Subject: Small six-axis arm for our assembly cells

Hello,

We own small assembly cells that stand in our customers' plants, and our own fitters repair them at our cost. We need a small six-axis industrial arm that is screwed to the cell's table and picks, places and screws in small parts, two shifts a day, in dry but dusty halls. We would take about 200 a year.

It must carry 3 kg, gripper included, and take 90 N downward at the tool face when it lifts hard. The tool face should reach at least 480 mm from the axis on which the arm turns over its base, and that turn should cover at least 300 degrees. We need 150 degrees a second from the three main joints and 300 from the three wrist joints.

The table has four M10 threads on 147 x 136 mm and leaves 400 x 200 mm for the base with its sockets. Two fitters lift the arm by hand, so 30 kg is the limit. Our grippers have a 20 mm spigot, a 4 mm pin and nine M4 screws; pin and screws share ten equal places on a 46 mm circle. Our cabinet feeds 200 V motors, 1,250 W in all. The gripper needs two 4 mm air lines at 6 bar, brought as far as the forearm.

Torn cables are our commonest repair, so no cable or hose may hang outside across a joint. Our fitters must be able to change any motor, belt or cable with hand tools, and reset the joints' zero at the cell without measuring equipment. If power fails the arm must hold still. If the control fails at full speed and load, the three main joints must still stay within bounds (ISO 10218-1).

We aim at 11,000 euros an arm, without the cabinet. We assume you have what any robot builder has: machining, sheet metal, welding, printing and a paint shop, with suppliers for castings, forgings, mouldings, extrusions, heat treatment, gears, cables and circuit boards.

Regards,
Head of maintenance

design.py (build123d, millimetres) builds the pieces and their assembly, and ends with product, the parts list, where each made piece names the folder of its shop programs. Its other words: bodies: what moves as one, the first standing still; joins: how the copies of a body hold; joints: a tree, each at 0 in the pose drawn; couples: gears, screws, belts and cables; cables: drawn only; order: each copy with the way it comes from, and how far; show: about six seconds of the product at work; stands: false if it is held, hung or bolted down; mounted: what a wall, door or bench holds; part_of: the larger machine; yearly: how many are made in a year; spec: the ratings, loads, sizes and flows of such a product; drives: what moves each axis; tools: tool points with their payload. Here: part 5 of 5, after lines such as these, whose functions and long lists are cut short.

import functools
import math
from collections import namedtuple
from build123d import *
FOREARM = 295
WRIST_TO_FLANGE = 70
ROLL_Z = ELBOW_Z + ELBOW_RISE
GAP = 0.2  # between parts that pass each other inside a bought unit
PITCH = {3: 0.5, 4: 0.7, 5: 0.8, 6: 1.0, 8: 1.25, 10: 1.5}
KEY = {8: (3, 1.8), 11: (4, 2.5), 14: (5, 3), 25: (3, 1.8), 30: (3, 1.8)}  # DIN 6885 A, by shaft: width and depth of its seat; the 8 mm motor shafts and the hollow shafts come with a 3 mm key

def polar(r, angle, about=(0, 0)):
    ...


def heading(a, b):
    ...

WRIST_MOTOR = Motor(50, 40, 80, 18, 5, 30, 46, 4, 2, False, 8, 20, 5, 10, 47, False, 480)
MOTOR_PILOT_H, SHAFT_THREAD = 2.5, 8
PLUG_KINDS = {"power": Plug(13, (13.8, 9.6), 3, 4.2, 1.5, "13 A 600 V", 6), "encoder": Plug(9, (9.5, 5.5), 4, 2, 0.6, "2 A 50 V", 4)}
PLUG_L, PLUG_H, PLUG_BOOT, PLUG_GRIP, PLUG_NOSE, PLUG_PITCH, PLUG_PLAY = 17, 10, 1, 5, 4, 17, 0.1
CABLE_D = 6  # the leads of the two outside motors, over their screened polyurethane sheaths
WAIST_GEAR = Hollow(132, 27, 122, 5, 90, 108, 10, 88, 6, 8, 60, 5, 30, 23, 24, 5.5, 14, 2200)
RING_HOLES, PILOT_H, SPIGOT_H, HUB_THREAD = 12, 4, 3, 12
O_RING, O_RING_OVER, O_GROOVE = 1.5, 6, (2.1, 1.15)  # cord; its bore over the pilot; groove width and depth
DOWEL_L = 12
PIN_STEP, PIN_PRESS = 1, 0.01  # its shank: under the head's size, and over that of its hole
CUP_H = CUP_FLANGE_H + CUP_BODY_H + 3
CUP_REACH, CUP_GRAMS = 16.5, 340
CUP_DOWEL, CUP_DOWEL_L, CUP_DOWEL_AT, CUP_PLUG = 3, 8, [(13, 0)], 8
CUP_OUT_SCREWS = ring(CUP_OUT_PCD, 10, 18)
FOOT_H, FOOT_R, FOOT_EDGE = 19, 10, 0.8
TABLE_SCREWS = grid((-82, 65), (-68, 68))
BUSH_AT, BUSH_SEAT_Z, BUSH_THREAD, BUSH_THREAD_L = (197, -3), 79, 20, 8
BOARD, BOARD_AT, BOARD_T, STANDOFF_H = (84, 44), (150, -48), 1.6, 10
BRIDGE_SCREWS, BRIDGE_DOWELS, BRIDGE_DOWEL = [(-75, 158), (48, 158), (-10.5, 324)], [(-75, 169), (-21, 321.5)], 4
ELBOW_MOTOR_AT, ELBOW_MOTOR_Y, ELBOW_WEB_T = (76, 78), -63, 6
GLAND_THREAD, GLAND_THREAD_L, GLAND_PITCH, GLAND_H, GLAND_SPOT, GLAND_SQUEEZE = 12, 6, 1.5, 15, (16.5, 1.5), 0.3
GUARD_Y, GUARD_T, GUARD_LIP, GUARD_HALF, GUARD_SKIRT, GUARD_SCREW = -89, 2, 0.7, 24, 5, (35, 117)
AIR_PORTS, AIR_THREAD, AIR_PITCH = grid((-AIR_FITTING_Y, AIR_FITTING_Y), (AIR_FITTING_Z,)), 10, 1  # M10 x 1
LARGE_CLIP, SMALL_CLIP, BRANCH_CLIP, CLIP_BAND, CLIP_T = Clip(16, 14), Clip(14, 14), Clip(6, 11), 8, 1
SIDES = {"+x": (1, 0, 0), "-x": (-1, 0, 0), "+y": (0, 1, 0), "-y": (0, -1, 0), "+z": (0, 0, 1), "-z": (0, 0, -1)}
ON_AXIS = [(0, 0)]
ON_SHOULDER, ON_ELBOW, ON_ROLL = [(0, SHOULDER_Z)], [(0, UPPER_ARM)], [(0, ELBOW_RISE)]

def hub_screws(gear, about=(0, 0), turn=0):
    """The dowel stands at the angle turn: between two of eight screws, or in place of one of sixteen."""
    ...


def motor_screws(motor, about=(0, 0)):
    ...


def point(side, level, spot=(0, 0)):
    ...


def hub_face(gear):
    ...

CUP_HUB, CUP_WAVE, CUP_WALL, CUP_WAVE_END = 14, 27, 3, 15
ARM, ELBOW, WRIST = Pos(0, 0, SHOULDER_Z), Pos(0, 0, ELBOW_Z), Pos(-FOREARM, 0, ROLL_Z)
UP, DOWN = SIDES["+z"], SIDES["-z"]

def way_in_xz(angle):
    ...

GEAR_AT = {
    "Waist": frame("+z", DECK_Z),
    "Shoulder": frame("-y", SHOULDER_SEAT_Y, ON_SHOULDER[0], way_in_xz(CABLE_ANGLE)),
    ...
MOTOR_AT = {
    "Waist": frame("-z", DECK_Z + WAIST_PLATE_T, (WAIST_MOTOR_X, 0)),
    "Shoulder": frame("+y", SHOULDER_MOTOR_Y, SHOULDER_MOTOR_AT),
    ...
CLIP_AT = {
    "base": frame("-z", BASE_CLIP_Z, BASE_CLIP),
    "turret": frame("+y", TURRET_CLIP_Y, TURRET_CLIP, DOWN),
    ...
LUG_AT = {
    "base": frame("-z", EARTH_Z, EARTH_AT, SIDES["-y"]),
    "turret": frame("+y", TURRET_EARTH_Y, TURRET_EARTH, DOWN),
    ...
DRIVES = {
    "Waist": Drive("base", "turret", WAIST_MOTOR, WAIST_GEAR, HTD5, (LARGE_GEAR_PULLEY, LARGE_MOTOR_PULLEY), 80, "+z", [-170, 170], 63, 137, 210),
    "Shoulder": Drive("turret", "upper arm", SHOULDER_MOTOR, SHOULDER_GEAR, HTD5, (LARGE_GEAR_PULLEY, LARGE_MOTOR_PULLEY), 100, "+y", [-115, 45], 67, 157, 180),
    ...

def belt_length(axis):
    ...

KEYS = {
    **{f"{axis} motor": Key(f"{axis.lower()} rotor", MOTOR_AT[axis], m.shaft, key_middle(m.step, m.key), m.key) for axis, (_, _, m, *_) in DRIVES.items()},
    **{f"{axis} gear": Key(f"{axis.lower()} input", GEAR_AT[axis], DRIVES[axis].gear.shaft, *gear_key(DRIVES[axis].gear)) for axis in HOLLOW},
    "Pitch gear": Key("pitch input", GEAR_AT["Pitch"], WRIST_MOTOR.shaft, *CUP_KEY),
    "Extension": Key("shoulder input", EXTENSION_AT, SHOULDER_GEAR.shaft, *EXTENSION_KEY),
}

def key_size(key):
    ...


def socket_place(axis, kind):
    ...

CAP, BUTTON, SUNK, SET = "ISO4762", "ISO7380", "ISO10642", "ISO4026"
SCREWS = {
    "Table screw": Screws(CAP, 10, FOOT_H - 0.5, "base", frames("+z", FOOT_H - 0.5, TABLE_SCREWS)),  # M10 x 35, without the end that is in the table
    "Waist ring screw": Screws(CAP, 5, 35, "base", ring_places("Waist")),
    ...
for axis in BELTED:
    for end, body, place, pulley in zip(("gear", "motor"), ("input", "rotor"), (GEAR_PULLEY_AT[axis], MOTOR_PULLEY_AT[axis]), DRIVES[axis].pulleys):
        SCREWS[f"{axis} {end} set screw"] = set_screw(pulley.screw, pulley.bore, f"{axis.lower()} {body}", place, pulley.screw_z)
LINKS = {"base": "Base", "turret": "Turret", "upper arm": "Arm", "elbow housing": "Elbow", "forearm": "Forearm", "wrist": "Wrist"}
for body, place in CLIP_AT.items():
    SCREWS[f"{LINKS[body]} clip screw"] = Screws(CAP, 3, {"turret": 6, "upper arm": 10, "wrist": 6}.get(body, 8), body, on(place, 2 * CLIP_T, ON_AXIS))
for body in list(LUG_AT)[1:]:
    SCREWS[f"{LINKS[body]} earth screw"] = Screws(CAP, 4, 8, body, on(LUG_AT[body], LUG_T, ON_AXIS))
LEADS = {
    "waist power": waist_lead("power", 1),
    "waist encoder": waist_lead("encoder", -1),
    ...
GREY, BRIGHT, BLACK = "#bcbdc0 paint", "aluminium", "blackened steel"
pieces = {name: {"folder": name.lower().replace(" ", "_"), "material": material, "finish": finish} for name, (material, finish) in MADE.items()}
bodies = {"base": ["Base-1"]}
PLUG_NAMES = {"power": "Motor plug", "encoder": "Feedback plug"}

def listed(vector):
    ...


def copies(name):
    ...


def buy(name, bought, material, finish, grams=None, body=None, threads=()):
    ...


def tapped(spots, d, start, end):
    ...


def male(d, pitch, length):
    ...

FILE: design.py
for axis, drive in DRIVES.items():
    motor, gear, rotor = drive.motor, drive.gear, f"{axis.lower()} rotor"
    shaft = f"{axis.lower()} input" if drive.belt else rotor
    servo = f"AC servo motor {motor.watts} W 200 V 3000 rpm (6000 at most), {motor.frame} mm frame, keyed shaft, thermal protector, 24 V brake, 17-bit absolute encoder ({axis.lower()})"
    buy(f"{axis} stator", servo, "aluminium", "#5c6066 paint" if axis == "Elbow" else BRIGHT, 0.58 * motor.grams, drive.on, tapped(motor_screws(motor), motor.screw, 0, -motor.flange) if motor.tapped else ())
    buy(f"{axis} brake", servo, "steel", BLACK, 0.17 * motor.grams, drive.on)
    buy(f"{axis} encoder", servo, "PBT-GF30", "black plastic", 0.07 * motor.grams, drive.on)
    buy(f"{axis} rotor", servo, "steel", "steel", 0.18 * motor.grams, rotor, tapped(ON_AXIS, 3, motor.shaft_l, motor.shaft_l - SHAFT_THREAD) if motor == WRIST_MOTOR else ())
    if gear:
        unit = f"strain wave reducer {abs(drive.ratio)}:1, hollow shaft, crossed roller bearing, {gear.od} mm"
        outer, inner = (drive.moves, drive.on) if axis == "Roll" else (drive.on, drive.moves)
        buy(f"{axis} gear ring", unit, "steel", {"Waist": "steel", "Shoulder": "#4a4a4c steel"}.get(axis, BLACK), 0.45 * gear.grams, outer)
        buy(f"{axis} gear hub", unit, "steel", "steel" if axis == "Waist" else BLACK, 0.4 * gear.grams, inner, tapped(hub_screws(gear), gear.hub_screw, hub_face(gear), hub_face(gear) - HUB_THREAD - 1))
        buy(f"{axis} O-ring", f"ORING {gear.pilot + O_RING_OVER}x{O_RING}", "rubber NBR", "black rubber", body=outer)
        buy(f"{axis} dowel", f"diamond locating pin {gear.dowel}x{DOWEL_L}, hardened, head e7, shank {gear.dowel - PIN_STEP} p6", "steel", "steel", body=inner)
        bodies[drive.moves].append(f"{axis} sleeve-1")
    else:
        unit = f"strain wave reducer {abs(drive.ratio)}:1, size 14, crossed roller bearing, " + ("input shaft in two ball bearings" if drive.belt else "for a keyed motor shaft")
        buy(f"{axis} gear ring", unit, "steel", BLACK, 0.5 * CUP_GRAMS, drive.on)
        buy(f"{axis} gear hub", unit, "steel", "steel", 0.38 * CUP_GRAMS, drive.moves, tapped(CUP_OUT_SCREWS, 3, CUP_H, CUP_H - 8) + ([] if drive.belt else tapped(ON_AXIS, CUP_PLUG, CUP_H - 4, CUP_WAVE_END + GAP)))
        if drive.belt:
            buy("Pitch input bearing inner", unit, "steel", "steel", 2)
            buy("Pitch input bearing outer", unit, "steel", "steel", 3)
    buy(f"{axis} wave generator", unit, "steel", "steel", 0.15 * gear.grams if gear else 0.12 * CUP_GRAMS, shaft)
    if belt := drive.belt:
        buy(f"{axis} belt", f"timing belt HTD {belt_length(axis)}-{belt.pitch}M-{belt.width}", "rubber CR", "black rubber", body=drive.on)

for name, s in SCREWS.items():
    bright = s.standard == BUTTON or name in ("Table screw", "Side plate screw", "Cable plate screw") or "cover" in name and s.body != "elbow housing"
    pieces[name] = {"bought": f"{s.standard} M{s.d}x{s.length}", "finish": "stainless steel" if bright else BLACK}
    bodies[s.body] += copies(name)
    if s.washer:
        pieces[name.replace("screw", "washer")] = {"bought": f"ISO7089 M{s.d}", "finish": BLACK}
        bodies[s.body] += copies(name.replace("screw", "washer"))
pieces["Table screw"].update({"bought": "socket head screw M10, 35 long, drawn down to the face of the table", "material": "stainless steel 304", "hosted": True, "threads": male(10, PITCH[10], FOOT_H - 0.5)})
pieces["Standoff"] = {"bought": f"STANDOFF M3x{STANDOFF_H}"}
buy("Socket", "bulkhead connector size 10B, keyed, 42 crimp contacts and earth, 10 A 250 V", "aluminium", "#8d9094 paint", 180)
buy("Cable bush", f"brass cable gland M{BUSH_THREAD}x{GLAND_PITCH}, low form, with a seal that grips 2 x {CABLE_D} mm", "brass", "brass", 30, threads=male(BUSH_THREAD, GLAND_PITCH, BUSH_THREAD_L))
buy("Harness clip", f"nylon P-clip {LARGE_CLIP.bore} mm", "PA6", "white plastic", 2)
buy("Small harness clip", f"nylon P-clip {SMALL_CLIP.bore} mm", "PA6", "white plastic", 2)
buy("Wrist clip", f"nylon P-clip {BRANCH_CLIP.bore} mm", "PA6", "white plastic", 1)
buy("Earth lug", "toothed ring terminal M4, tinned", "brass", "steel", 1)
for kind, name in PLUG_NAMES.items():
    p = PLUG_KINDS[kind]
    buy(name, f"keyed right-angle servo {kind} plug, latching, sealed, {2 * p.columns} crimp contacts on {p.pitch} mm pitch, {p.rating}", "PA6", "black plastic", p.grams)
buy("Turret dowel", f"ISO2338 {WAIST_GEAR.dowel}x{DOWEL_L}", "steel", "steel", body="turret")
buy("Bridge dowel", f"ISO2338 {BRIDGE_DOWEL}x{DOWEL_L}", "steel", "steel")
buy("Flange dowel", f"diamond locating pin {CUP_DOWEL}x{CUP_DOWEL_L}, hardened, head e7, shank {CUP_DOWEL - PIN_STEP} p6", "steel", "steel", body="tool flange")
buy("Arm gland", f"polyamide cable gland M{GLAND_THREAD}x{GLAND_PITCH}, whose nut closes a cable clamp and a seal on 3 to 6.5 mm", "PA6", "black plastic", 3, threads=male(GLAND_THREAD, GLAND_PITCH, GLAND_THREAD_L))
buy("Lead sheath", f"screened polyurethane cable sheath {CABLE_D} mm", "TPU", "black rubber", 2)
buy("Harness sheath", "braided cable sleeving 14 mm", "fabric", "black rubber", 3, "upper arm")
buy("Air fitting", f"push-in bulkhead fitting M{AIR_THREAD}x{AIR_PITCH}", "brass", "brass", 18, threads=male(AIR_THREAD, AIR_PITCH, 5))
buy("Bridge bearing inner", "ball bearing 6807-2RS 35x47x7", "steel", "steel", 10, "shoulder input")
buy("Bridge bearing outer", "ball bearing 6807-2RS 35x47x7", "steel", "steel", 18, "turret")
buy("Sleeve bearing inner", "ball bearing 6704-2RS 20x27x4", "steel", "steel", 2, "upper arm")
buy("Sleeve bearing outer", "ball bearing 6704-2RS 20x27x4", "steel", "steel", 4, "shoulder input")
buy("Wrist bearing inner", "BEARING 6805", "steel", "steel", body="wrist")
buy("Wrist bearing outer", "BEARING 6805", "steel", "steel", body="forearm")

PULLEYS = {
    "Waist": ("Large gear pulley-1", "Large motor pulley-1"),
    "Shoulder": ("Large gear pulley-2", "Large motor pulley-2"),
    "Elbow": ("Small gear pulley-1", "Elbow motor pulley-1"),
    "Roll": ("Small gear pulley-2", "Roll motor pulley-1"),
    "Pitch": ("Small pulley-1", "Small pulley-2"),
}
for axis, (at_gear, at_motor) in PULLEYS.items():
    bodies[f"{axis.lower()} input"].append(at_gear)
    bodies[f"{axis.lower()} rotor"].append(at_motor)
KEY_COPIES = {}

for name, key in KEYS.items():
    size = key_size(key)
    buy(f"Key {size}", f"parallel key DIN 6885 A {KEY[key.shaft][0]}x{size}", "steel C45", "steel")
    KEY_COPIES[name] = f"Key {size}-{1 + sum(copy.startswith(f'Key {size}-') for copy in KEY_COPIES.values())}"
    bodies[key.body].append(KEY_COPIES[name])
CLIPS = dict(zip(CLIP_AT, ["Harness clip-1", "Harness clip-2", "Small harness clip-1", "Small harness clip-2", "Small harness clip-3", "Wrist clip-1"]))
LUGS = {body: f"Earth lug-{k + 1}" for k, body in enumerate(LUG_AT)}
PLUGS = {axis: [f"{name}-{k + 1}" for name in PLUG_NAMES.values()] for k, axis in enumerate(DRIVES)}
GLANDS, LEAD_SHEATHS = ["Arm gland-1", "Arm gland-2"], ["Lead sheath-1", "Lead sheath-2"]
for body, name in [*CLIPS.items(), *LUGS.items(), *((DRIVES[axis].on, name) for axis, names in PLUGS.items() for name in names)]:
    bodies[body].append(name)
INPUT_BEARINGS = [f"Pitch input bearing {race}-{k}" for race in ("inner", "outer") for k in (1, 2)]
for body, name in zip(("pitch input", "pitch input", "forearm", "wrist"), INPUT_BEARINGS):
    bodies[body].append(name)
bodies["shoulder input"] += ["Shoulder extension-1"]
bodies["turret"] += ["Turret foot-1", "Turret-1", "Stop dog-1", "Turret near cover-1", "Turret far cover-1", "Zero block-1", "Shoulder bridge-1", "Bridge dowel-1", "Bridge dowel-2"]
bodies["upper arm"] += ["Upper arm-1", "Belt guard-1", "Arm cover-1", "Cable plate-1", "Cable plate-2", "Elbow cap-1", *GLANDS, *LEAD_SHEATHS]
bodies["elbow housing"] += ["Elbow housing-1", "Elbow cover-1", "Elbow hatch-1", "Small motor plate-1"]
bodies["forearm"] += ["Forearm-1", "Forearm cover-1", "Forearm cover-2", "Air box-1", "Air fitting-1", "Air fitting-2", "Bearing cap-1", "Small motor plate-2"]
bodies["wrist"] += ["Wrist housing-1", "Wrist stub-1", "Wrist sleeve-1", "Wrist cap-1", "Wrist plug box-1", "Wrist ring-1", "Wrist nose-1"]
bodies["tool flange"] += ["Tool flange-1"]


joints, couples, drives = [], [], []
for axis, drive in DRIVES.items():
    name, way = axis.lower(), list(SIDES[drive.axis])
    rotor, shaft = f"{name} rotor", f"{name} input" if drive.belt else f"{name} rotor"
    joints.append({"name": name, "type": "hinge", "on": drive.on, "moves": drive.moves, "at": listed((GEAR_AT[axis] * Pos(0, 0, 12)).position), "axis": way, "range": drive.range})
    joints.append({"name": rotor, "type": "hinge", "on": drive.on, "moves": rotor, "at": listed(MOTOR_AT[axis].position), "axis": way})
    output = "gear ring" if axis == "Roll" else "gear hub"
    couples.append({"follows": shaft, "drive": name, "ratio": drive.ratio, "between": [f"{axis} wave generator-1", f"{axis} {output}-1"], "unit": True})
    if drive.belt:
        joints.append({"name": shaft, "type": "hinge", "on": drive.on, "moves": shaft, "at": listed(GEAR_AT[axis].position), "axis": way})
        couples.append({"follows": rotor, "drive": shaft, "between": list(PULLEYS[axis][::-1]), "belt": f"{axis} belt-1"})
    drives.append({"joint": name, "by": [f"{axis} stator-1", f"{axis} rotor-1"], "rated": drive.rated, "peak": drive.peak, "speed": drive.speed, "brake": True})


def put(names, side, travel):
    return {"put": names if isinstance(names, list) else [names], "from": list(SIDES[side]) if isinstance(side, str) else side, "travel": travel}


def screw_in(*names):
    """Washers and screws go in along their own axes."""
    steps = []
    for name in names:
        s = SCREWS[name]
        way = Plane(s.places[0]).z_dir
        if s.washer:
            steps.append(put(copies(name.replace("screw", "washer")), listed(way), 5))
        steps.append(put(copies(name), listed(way), s.length + 3))
    return steps


def group(name, *steps):
    return {"group": name, "steps": [s for step in steps for s in (step if isinstance(step, list) else [step])]}


def motor_of(axis):
    return [f"{axis} {part}-1" for part in ("stator", "brake", "encoder", "rotor")]


def gear_of(axis):
    return [f"{axis} {part}-1" for part in ("gear ring", "gear hub", "wave generator")]


def belt_on(axis):
    return {"put": [f"{axis} belt-1"], "in_place": "wound"}


def key_in(name):
    return put(KEY_COPIES[name], listed(Plane(KEYS[name].place).x_dir), 10)


def pulley_on(axis, end, side):
    return [put(PULLEYS[axis][end == "motor"], side, 40), *screw_in(f"{axis} {end} set screw")]


def dressed(axis, back, front):
    """A hollow unit with its O-ring, sleeve and key."""
    return [{"put": gear_of(axis)}, put(f"{axis} O-ring-1", back, 40), put(f"{axis} sleeve-1", back if axis == "Roll" else front, 160), key_in(f"{axis} gear")]


def keyed_motor(axis):
    return [{"put": motor_of(axis)}, key_in(f"{axis} motor")]


def guard_in():
    """Its elbow end is tilted in under the arm's ceiling."""
    angle = heading(ON_ELBOW[0], ELBOW_MOTOR_AT)
    end, along = Vector(point("y", GUARD_Y, polar(-GUARD_HALF, angle, ON_ELBOW[0]))) + ARM.position, Vector(way_in_xz(angle))
    return {"put": ["Belt guard-1"], "turn": {"at": listed(end), "axis": listed(along.cross(Vector(0, -1, 0))), "angle": 12}, "path": [listed(along * 55 + Vector(0, -12, 0)), [0, -60, 0]]}


def wired(body):
    """A link's clip is closed round the bundle, and its earth lug screwed down."""
    steps = [put(CLIPS[body], listed(Plane(CLIP_AT[body]).z_dir), 100), *screw_in(f"{LINKS[body]} clip screw")]
    return [*steps, put(LUGS[body], listed(Plane(LUG_AT[body]).z_dir), 100), *screw_in("Earth screw" if body == "base" else f"{LINKS[body]} earth screw")]


def plugged(axis, side):
    return {"put": PLUGS[axis], "path": [listed(Plane(socket_place(axis, "power")).z_dir * (PLUG_NOSE + 2)), listed(Vector(SIDES[side]) * 120)]}


# Every dowel is pressed into its bare link, so no press works through a unit's bearing; a diamond pin's lands stand square to the line from the joint's axis.
# Each motor is pulled along its slots against a spring scale, once its belt is on, and its screws are then tightened.
order = [
    {"put": ["Base-1"]},
    group("stop post", {"put": ["Stop post-1"]}, put("Waist buffer-1", "+z", 20)),
    put("@stop post", "+z", 30), *screw_in("Post screw"),
    group("waist gear", dressed("Waist", "-z", "+z"), pulley_on("Waist", "gear", "-z")),
    put("@waist gear", "+z", 60), *screw_in("Waist ring screw"),
    group("waist motor", keyed_motor("Waist"), put("Waist motor plate-1", "-z", 40), screw_in("Waist motor screw"), pulley_on("Waist", "motor", "-z")),
    put("@waist motor", "+z", 60), belt_on("Waist"), *screw_in("Waist plate screw"),
    put("Cable bush-1", "+z", 35),
    group("turret foot", {"put": ["Turret foot-1"]}, put("Turret dowel-1", "+z", 15), put("Waist dowel-1", "-z", 15)),
    put("@turret foot", "+z", 30), *screw_in("Waist hub screw"),
    group("turret", {"put": ["Turret-1"]}, put(["Bridge dowel-1", "Bridge dowel-2"], "+y", 30), put("Stop dog-1", "-z", 15), screw_in("Dog screw")),
    put("@turret", "+z", 40), *screw_in("Turret screw"),
    put("Zero block-1", "-x", 20), *screw_in("Zero block screw"),
    group("extension", {"put": ["Shoulder extension-1"]}, put(["Bridge bearing inner-1", "Bridge bearing outer-1"], "+y", 35), put(["Sleeve bearing inner-1", "Sleeve bearing outer-1"], "+y", 10), key_in("Extension")),
    group("shoulder gear", dressed("Shoulder", "+y", "-y"), put("@extension", "+y", 100), screw_in("Extension set screw")),
    put("@shoulder gear", "-y", 170), *screw_in("Shoulder ring screw"),
    put("Shoulder bridge-1", "+y", 60), *screw_in("Bridge screw"), *pulley_on("Shoulder", "gear", "+y"),
    group("shoulder motor", keyed_motor("Shoulder"), pulley_on("Shoulder", "motor", "+y")),
    put("@shoulder motor", "-y", 120), belt_on("Shoulder"), *screw_in("Shoulder motor screw"),
    group("elbow gear", dressed("Elbow", "-y", "+y"), pulley_on("Elbow", "gear", "-y")),
    group("elbow motor", keyed_motor("Elbow"), pulley_on("Elbow", "motor", "-y")),
    group("upper arm", {"put": ["Upper arm-1"]}, put("Shoulder dowel-1", "+y", 15), put("@elbow gear", "+y", 60), screw_in("Elbow ring screw"), put(GLANDS, "+y", 15),
          put("@elbow motor", "+y", 60), belt_on("Elbow"), screw_in("Elbow motor screw"), guard_in(), screw_in("Guard screw")),
    put("@upper arm", "-y", 180), *screw_in("Shoulder hub screw"),
    group("elbow housing", {"put": ["Elbow housing-1"]}, put("Elbow dowel-1", "-y", 15), put("Roll dowel-1", "-x", 25)),
    put("@elbow housing", "+y", 120), *screw_in("Elbow hub screw"),
    group("roll gear", dressed("Roll", "-x", "+x"), pulley_on("Roll", "gear", "+x")),
    group("pitch gear", {"put": gear_of("Pitch") + INPUT_BEARINGS}, key_in("Pitch gear")),
    group("pitch motor", keyed_motor("Pitch"), put("Small motor plate-2", "-y", 30), screw_in("Pitch motor screw"), pulley_on("Pitch", "motor", "-y")),
    group("bearing cap", {"put": ["Bearing cap-1"]}, put(["Wrist bearing inner-1", "Wrist bearing outer-1"], "-y", 15)),
    group("wrist housing", {"put": ["Wrist housing-1"]}, put("Wrist cap-1", "+x", 20), screw_in("Wrist cap screw")),
    group("forearm", {"put": ["Forearm-1"]}, put("@roll gear", "+x", 20), screw_in("Roll ring screw"),
          put("@wrist housing", "-x", 130), put("@pitch gear", "-y", 50), screw_in("Pitch gear screw", "Pitch output screw"),
          put("Wrist stub-1", "+y", 50), screw_in("Stub screw"), put("Wrist sleeve-1", "+y", 40), put("@bearing cap", "+y", 30), screw_in("Bearing cap screw")),
    put("@forearm", "-x", 60), *screw_in("Roll hub screw"),
    # The roll belt is hung on its gear pulley through the open rear, past the clip's lug; the motor's pulley, open end first, then dips into it.
    {"put": ["Roll belt-1"], "path": [[50, 0, 0], [0, 13, 0], [80, 0, 0]]},
    group("roll motor", keyed_motor("Roll"), put("Small motor plate-1", "-x", 30), screw_in("Roll motor screw"), pulley_on("Roll", "motor", "-x")),
    put("@roll motor", "+x", 130), *screw_in("Roll plate screw"),
    put("@pitch motor", "-y", 110), *pulley_on("Pitch", "gear", "-y"), belt_on("Pitch"), *screw_in("Pitch plate screw"),
    group("rear panel", {"put": ["Rear panel-1"]}, put(["Air fitting-3", "Air fitting-4"], "+x", 15), put("Socket-1", "+x", 30), screw_in("Socket screw")),
    put("@rear panel", "+x", 30), *screw_in("Panel screw"),
    # Each lead comes finished with its plug, and with bare crimp contacts at its other end. It is threaded from its motor toward the base, contacts first, while every
    # link and the wrist housing are open, so no plug passes a gland or a sleeve. The contacts then latch into the socket; a release tool frees them to draw a lead back.
    {"put": ["Harness sheath-1"], "in_place": "threaded"},
    group("flange motor", keyed_motor("Flange"), put("Wrist ring-1", "-x", 30), screw_in("Flange motor screw")),
    put("@flange motor", "-x", 120),
    put(gear_of("Flange"), "-x", 40), *screw_in("Wave generator screw", "Grease plug"),
    put("Wrist nose-1", "-x", 40), *screw_in("Nose screw"),
    group("tool flange", {"put": ["Tool flange-1"]}, put("Flange dowel-1", "+x", 15)),
    put("@tool flange", "-x", 20), *screw_in("Tool flange screw"),
    *(plugged(axis, side) for axis, side in (("Waist", "+x"), ("Shoulder", "-y"), ("Roll", "+x"), ("Pitch", "+y"), ("Flange", "-z"))),
    *(step for body in LUG_AT for step in wired(body)),
    put("Wrist plug box-1", "-z", 40), *screw_in("Plug box front screw", "Plug box ear screw"),
    # The air tubes are drawn out through the forearm's roof and pushed into the fittings before the box goes down.
    group("air box", {"put": ["Air box-1"]}, put(["Air fitting-1", "Air fitting-2"], "-x", 15)),
    put("@air box", "+z", 20), *screw_in("Air box front screw", "Air box rear screw"),
    put("Cable plate-2", "-y", 30), {"put": ["Cable plate-1"], "path": [[0, -30, 0]]}, *screw_in("Cable plate screw"),
    put("Arm cover-1", "-y", 20), *screw_in("Arm cover screw"),
    put("Elbow cap-1", "-y", 20), *screw_in("Elbow cap screw"),
    put("Forearm cover-1", "-y", 20), *screw_in("Belt cover screw"),
    put("Forearm cover-2", "+y", 20), *screw_in("Cable cover screw"),
    put("Elbow hatch-1", "+y", 20), *screw_in("Hatch screw"),
    {"put": ["Elbow cover-1"], "path": [[12, 0, 0], [60, 0, 40]]}, *screw_in("Elbow cover screw"),
    # The elbow motor is plugged once that cover is on; then the nuts of all three glands are drawn up.
    plugged("Elbow", "+x"), {"put": LEAD_SHEATHS, "in_place": "threaded"},
    put("Turret far cover-1", "+y", 40), *screw_in("Far cover screw"),
    put("Turret near cover-1", "-y", 100), *screw_in("Near cover screw"),
    group("bottom plate", {"put": ["Bottom plate-1"]}, put([f"Standoff-{k + 1}" for k in range(4)], "-z", 15), put("Battery board-1", "+z", 15), screw_in("Board screw")),
    put("@bottom plate", "-z", 40), *screw_in("Bottom screw"),
    put("Side plate-1", "-y", 15), *screw_in("Side plate screw"),
    *({"put": [name], "path": [[0, 0, 2 * FOOT_H], [0, 2 * y, 0]]} for name, (_, y) in zip(copies("Table screw"), TABLE_SCREWS)),
]

TOOL_POINT = [-FOREARM - WRIST_TO_FLANGE, 0, ROLL_Z]

product = {
    "name": "Six-axis table-top robot arm",
    "yearly": 200,
    "pieces": pieces,
    "bodies": bodies,
    "joins": [
        ["Waist dowel-1", "Turret foot-1", "press"],
        ["Shoulder dowel-1", "Upper arm-1", "press"],
        ["Elbow dowel-1", "Elbow housing-1", "press"],
        ["Roll dowel-1", "Elbow housing-1", "press"],
        ["Flange dowel-1", "Tool flange-1", "press"],
        ["Turret dowel-1", "Turret foot-1", "press"],
        *([f"Bridge dowel-{k + 1}", "Turret-1", "press"] for k in range(2)),
        *([f"Standoff-{k + 1}", "Bottom plate-1", "press"] for k in range(4)),
        ["Bridge bearing inner-1", "Shoulder extension-1", "press"],
        ["Sleeve bearing outer-1", "Shoulder extension-1", "press"],
        ["Wrist bearing outer-1", "Bearing cap-1", "press"],
        ["Waist buffer-1", "Stop post-1", "glue"],
        *([gland, sheath, "clamp"] for gland, sheath in zip(GLANDS, LEAD_SHEATHS)),
        *([name, f"{axis} encoder-1", "snap"] for axis, names in PLUGS.items() for name in names),
    ],
    "joints": joints,
    "couples": couples,
    "drives": drives,
    "tools": [{"on": "Tool flange-1", "at": TOOL_POINT, "payload_kg": 3}],
    # Rails, all from the cabinet through the socket: motor phases 200 V, 8.5 A peak to each 400 W motor, 5 A to the 200 and 150 W, 3.3 A to the rest;
    # brakes 24 V, 1.8 A in all, fused at 3 A; encoders 5 V, 0.6 A in all, fused at 1 A. The drives limit the phase currents, behind a 10 A breaker.
    # That takes 39 of the socket's 42 contacts: 18 phases, 7 for the brakes, 12 for data and 2 for the encoders' supply.
    # The battery board gives 3.6 V, 0.3 mA, while the cabinet is off; its two leads are spliced to the six battery pairs behind the socket
    # Drives 1 to 6 and brake outputs 1 to 6 reach motor, brake and encoder of waist, shoulder, elbow, roll, pitch and flange, each by the two leads of that name:
    # the power lead has three phases, earth and the brake pair (2.8 A rms and 8.5 A peak at most, on the 13 A contacts of its plug);
    # the encoder lead has the screened data pair and the supply and battery pairs, and a smaller plug.
    # The stop buttons on cabinet and pendant open the drives' contactor and the brake rail in two channels; the brakes then close by their springs.
    # From the socket's earth contact one lead bonds the base, and the harness's earth core bonds turret, upper arm, elbow housing, forearm and wrist housing,
    # each by a toothed lug under a screw of its own, on a seat that is masked from the paint. Each motor has its own earth core.
    # Two 4 mm tubes carry 6 bar from the fittings on the rear panel to those on the forearm.
    "cables": [
        {"d": d, "finish": {"earth": "green plastic", "plus": "red plastic", "minus": "black plastic", "air": "blue plastic"}.get(name.split()[-1], "black rubber"), "through": [[s.body, listed(s.spot), listed(s.way)] for s in stations]}
        for name, (d, stations) in LEADS.items()
    ],
    "order": order,
    "show": [
        {"move": {"waist": -55, "shoulder": -20, "elbow": 15, "pitch": -85}, "seconds": 1.2},
        {"move": {"shoulder": -55, "elbow": 15, "pitch": -50}, "seconds": 0.9},
        {"move": {"flange": 360}, "seconds": 1.2},
        {"move": {"waist": 20, "shoulder": 10, "elbow": 30, "roll": 90, "pitch": 45}, "seconds": 1.3},
        {"move": {"waist": 70, "shoulder": -35, "elbow": 5, "roll": 0, "pitch": -60, "flange": 0}, "seconds": 1.2},
        {"move": {"waist": 0, "shoulder": 0, "elbow": 0, "pitch": 0}, "seconds": 1.1},
    ],
    "stands": False,
    "mounted": ["Base-1"],
    "part_of": "robot cell, to whose table it is screwed",
    "spec": {
        "grams": 20000,
        "volts": 200,
        "watts": sum(drive.motor.watts for drive in DRIVES.values()),
        "loads": [{"on": "Tool flange-1", "newtons": 90, "way": list(DOWN), "at": TOOL_POINT}],  # the payload at 3 g
    },
}
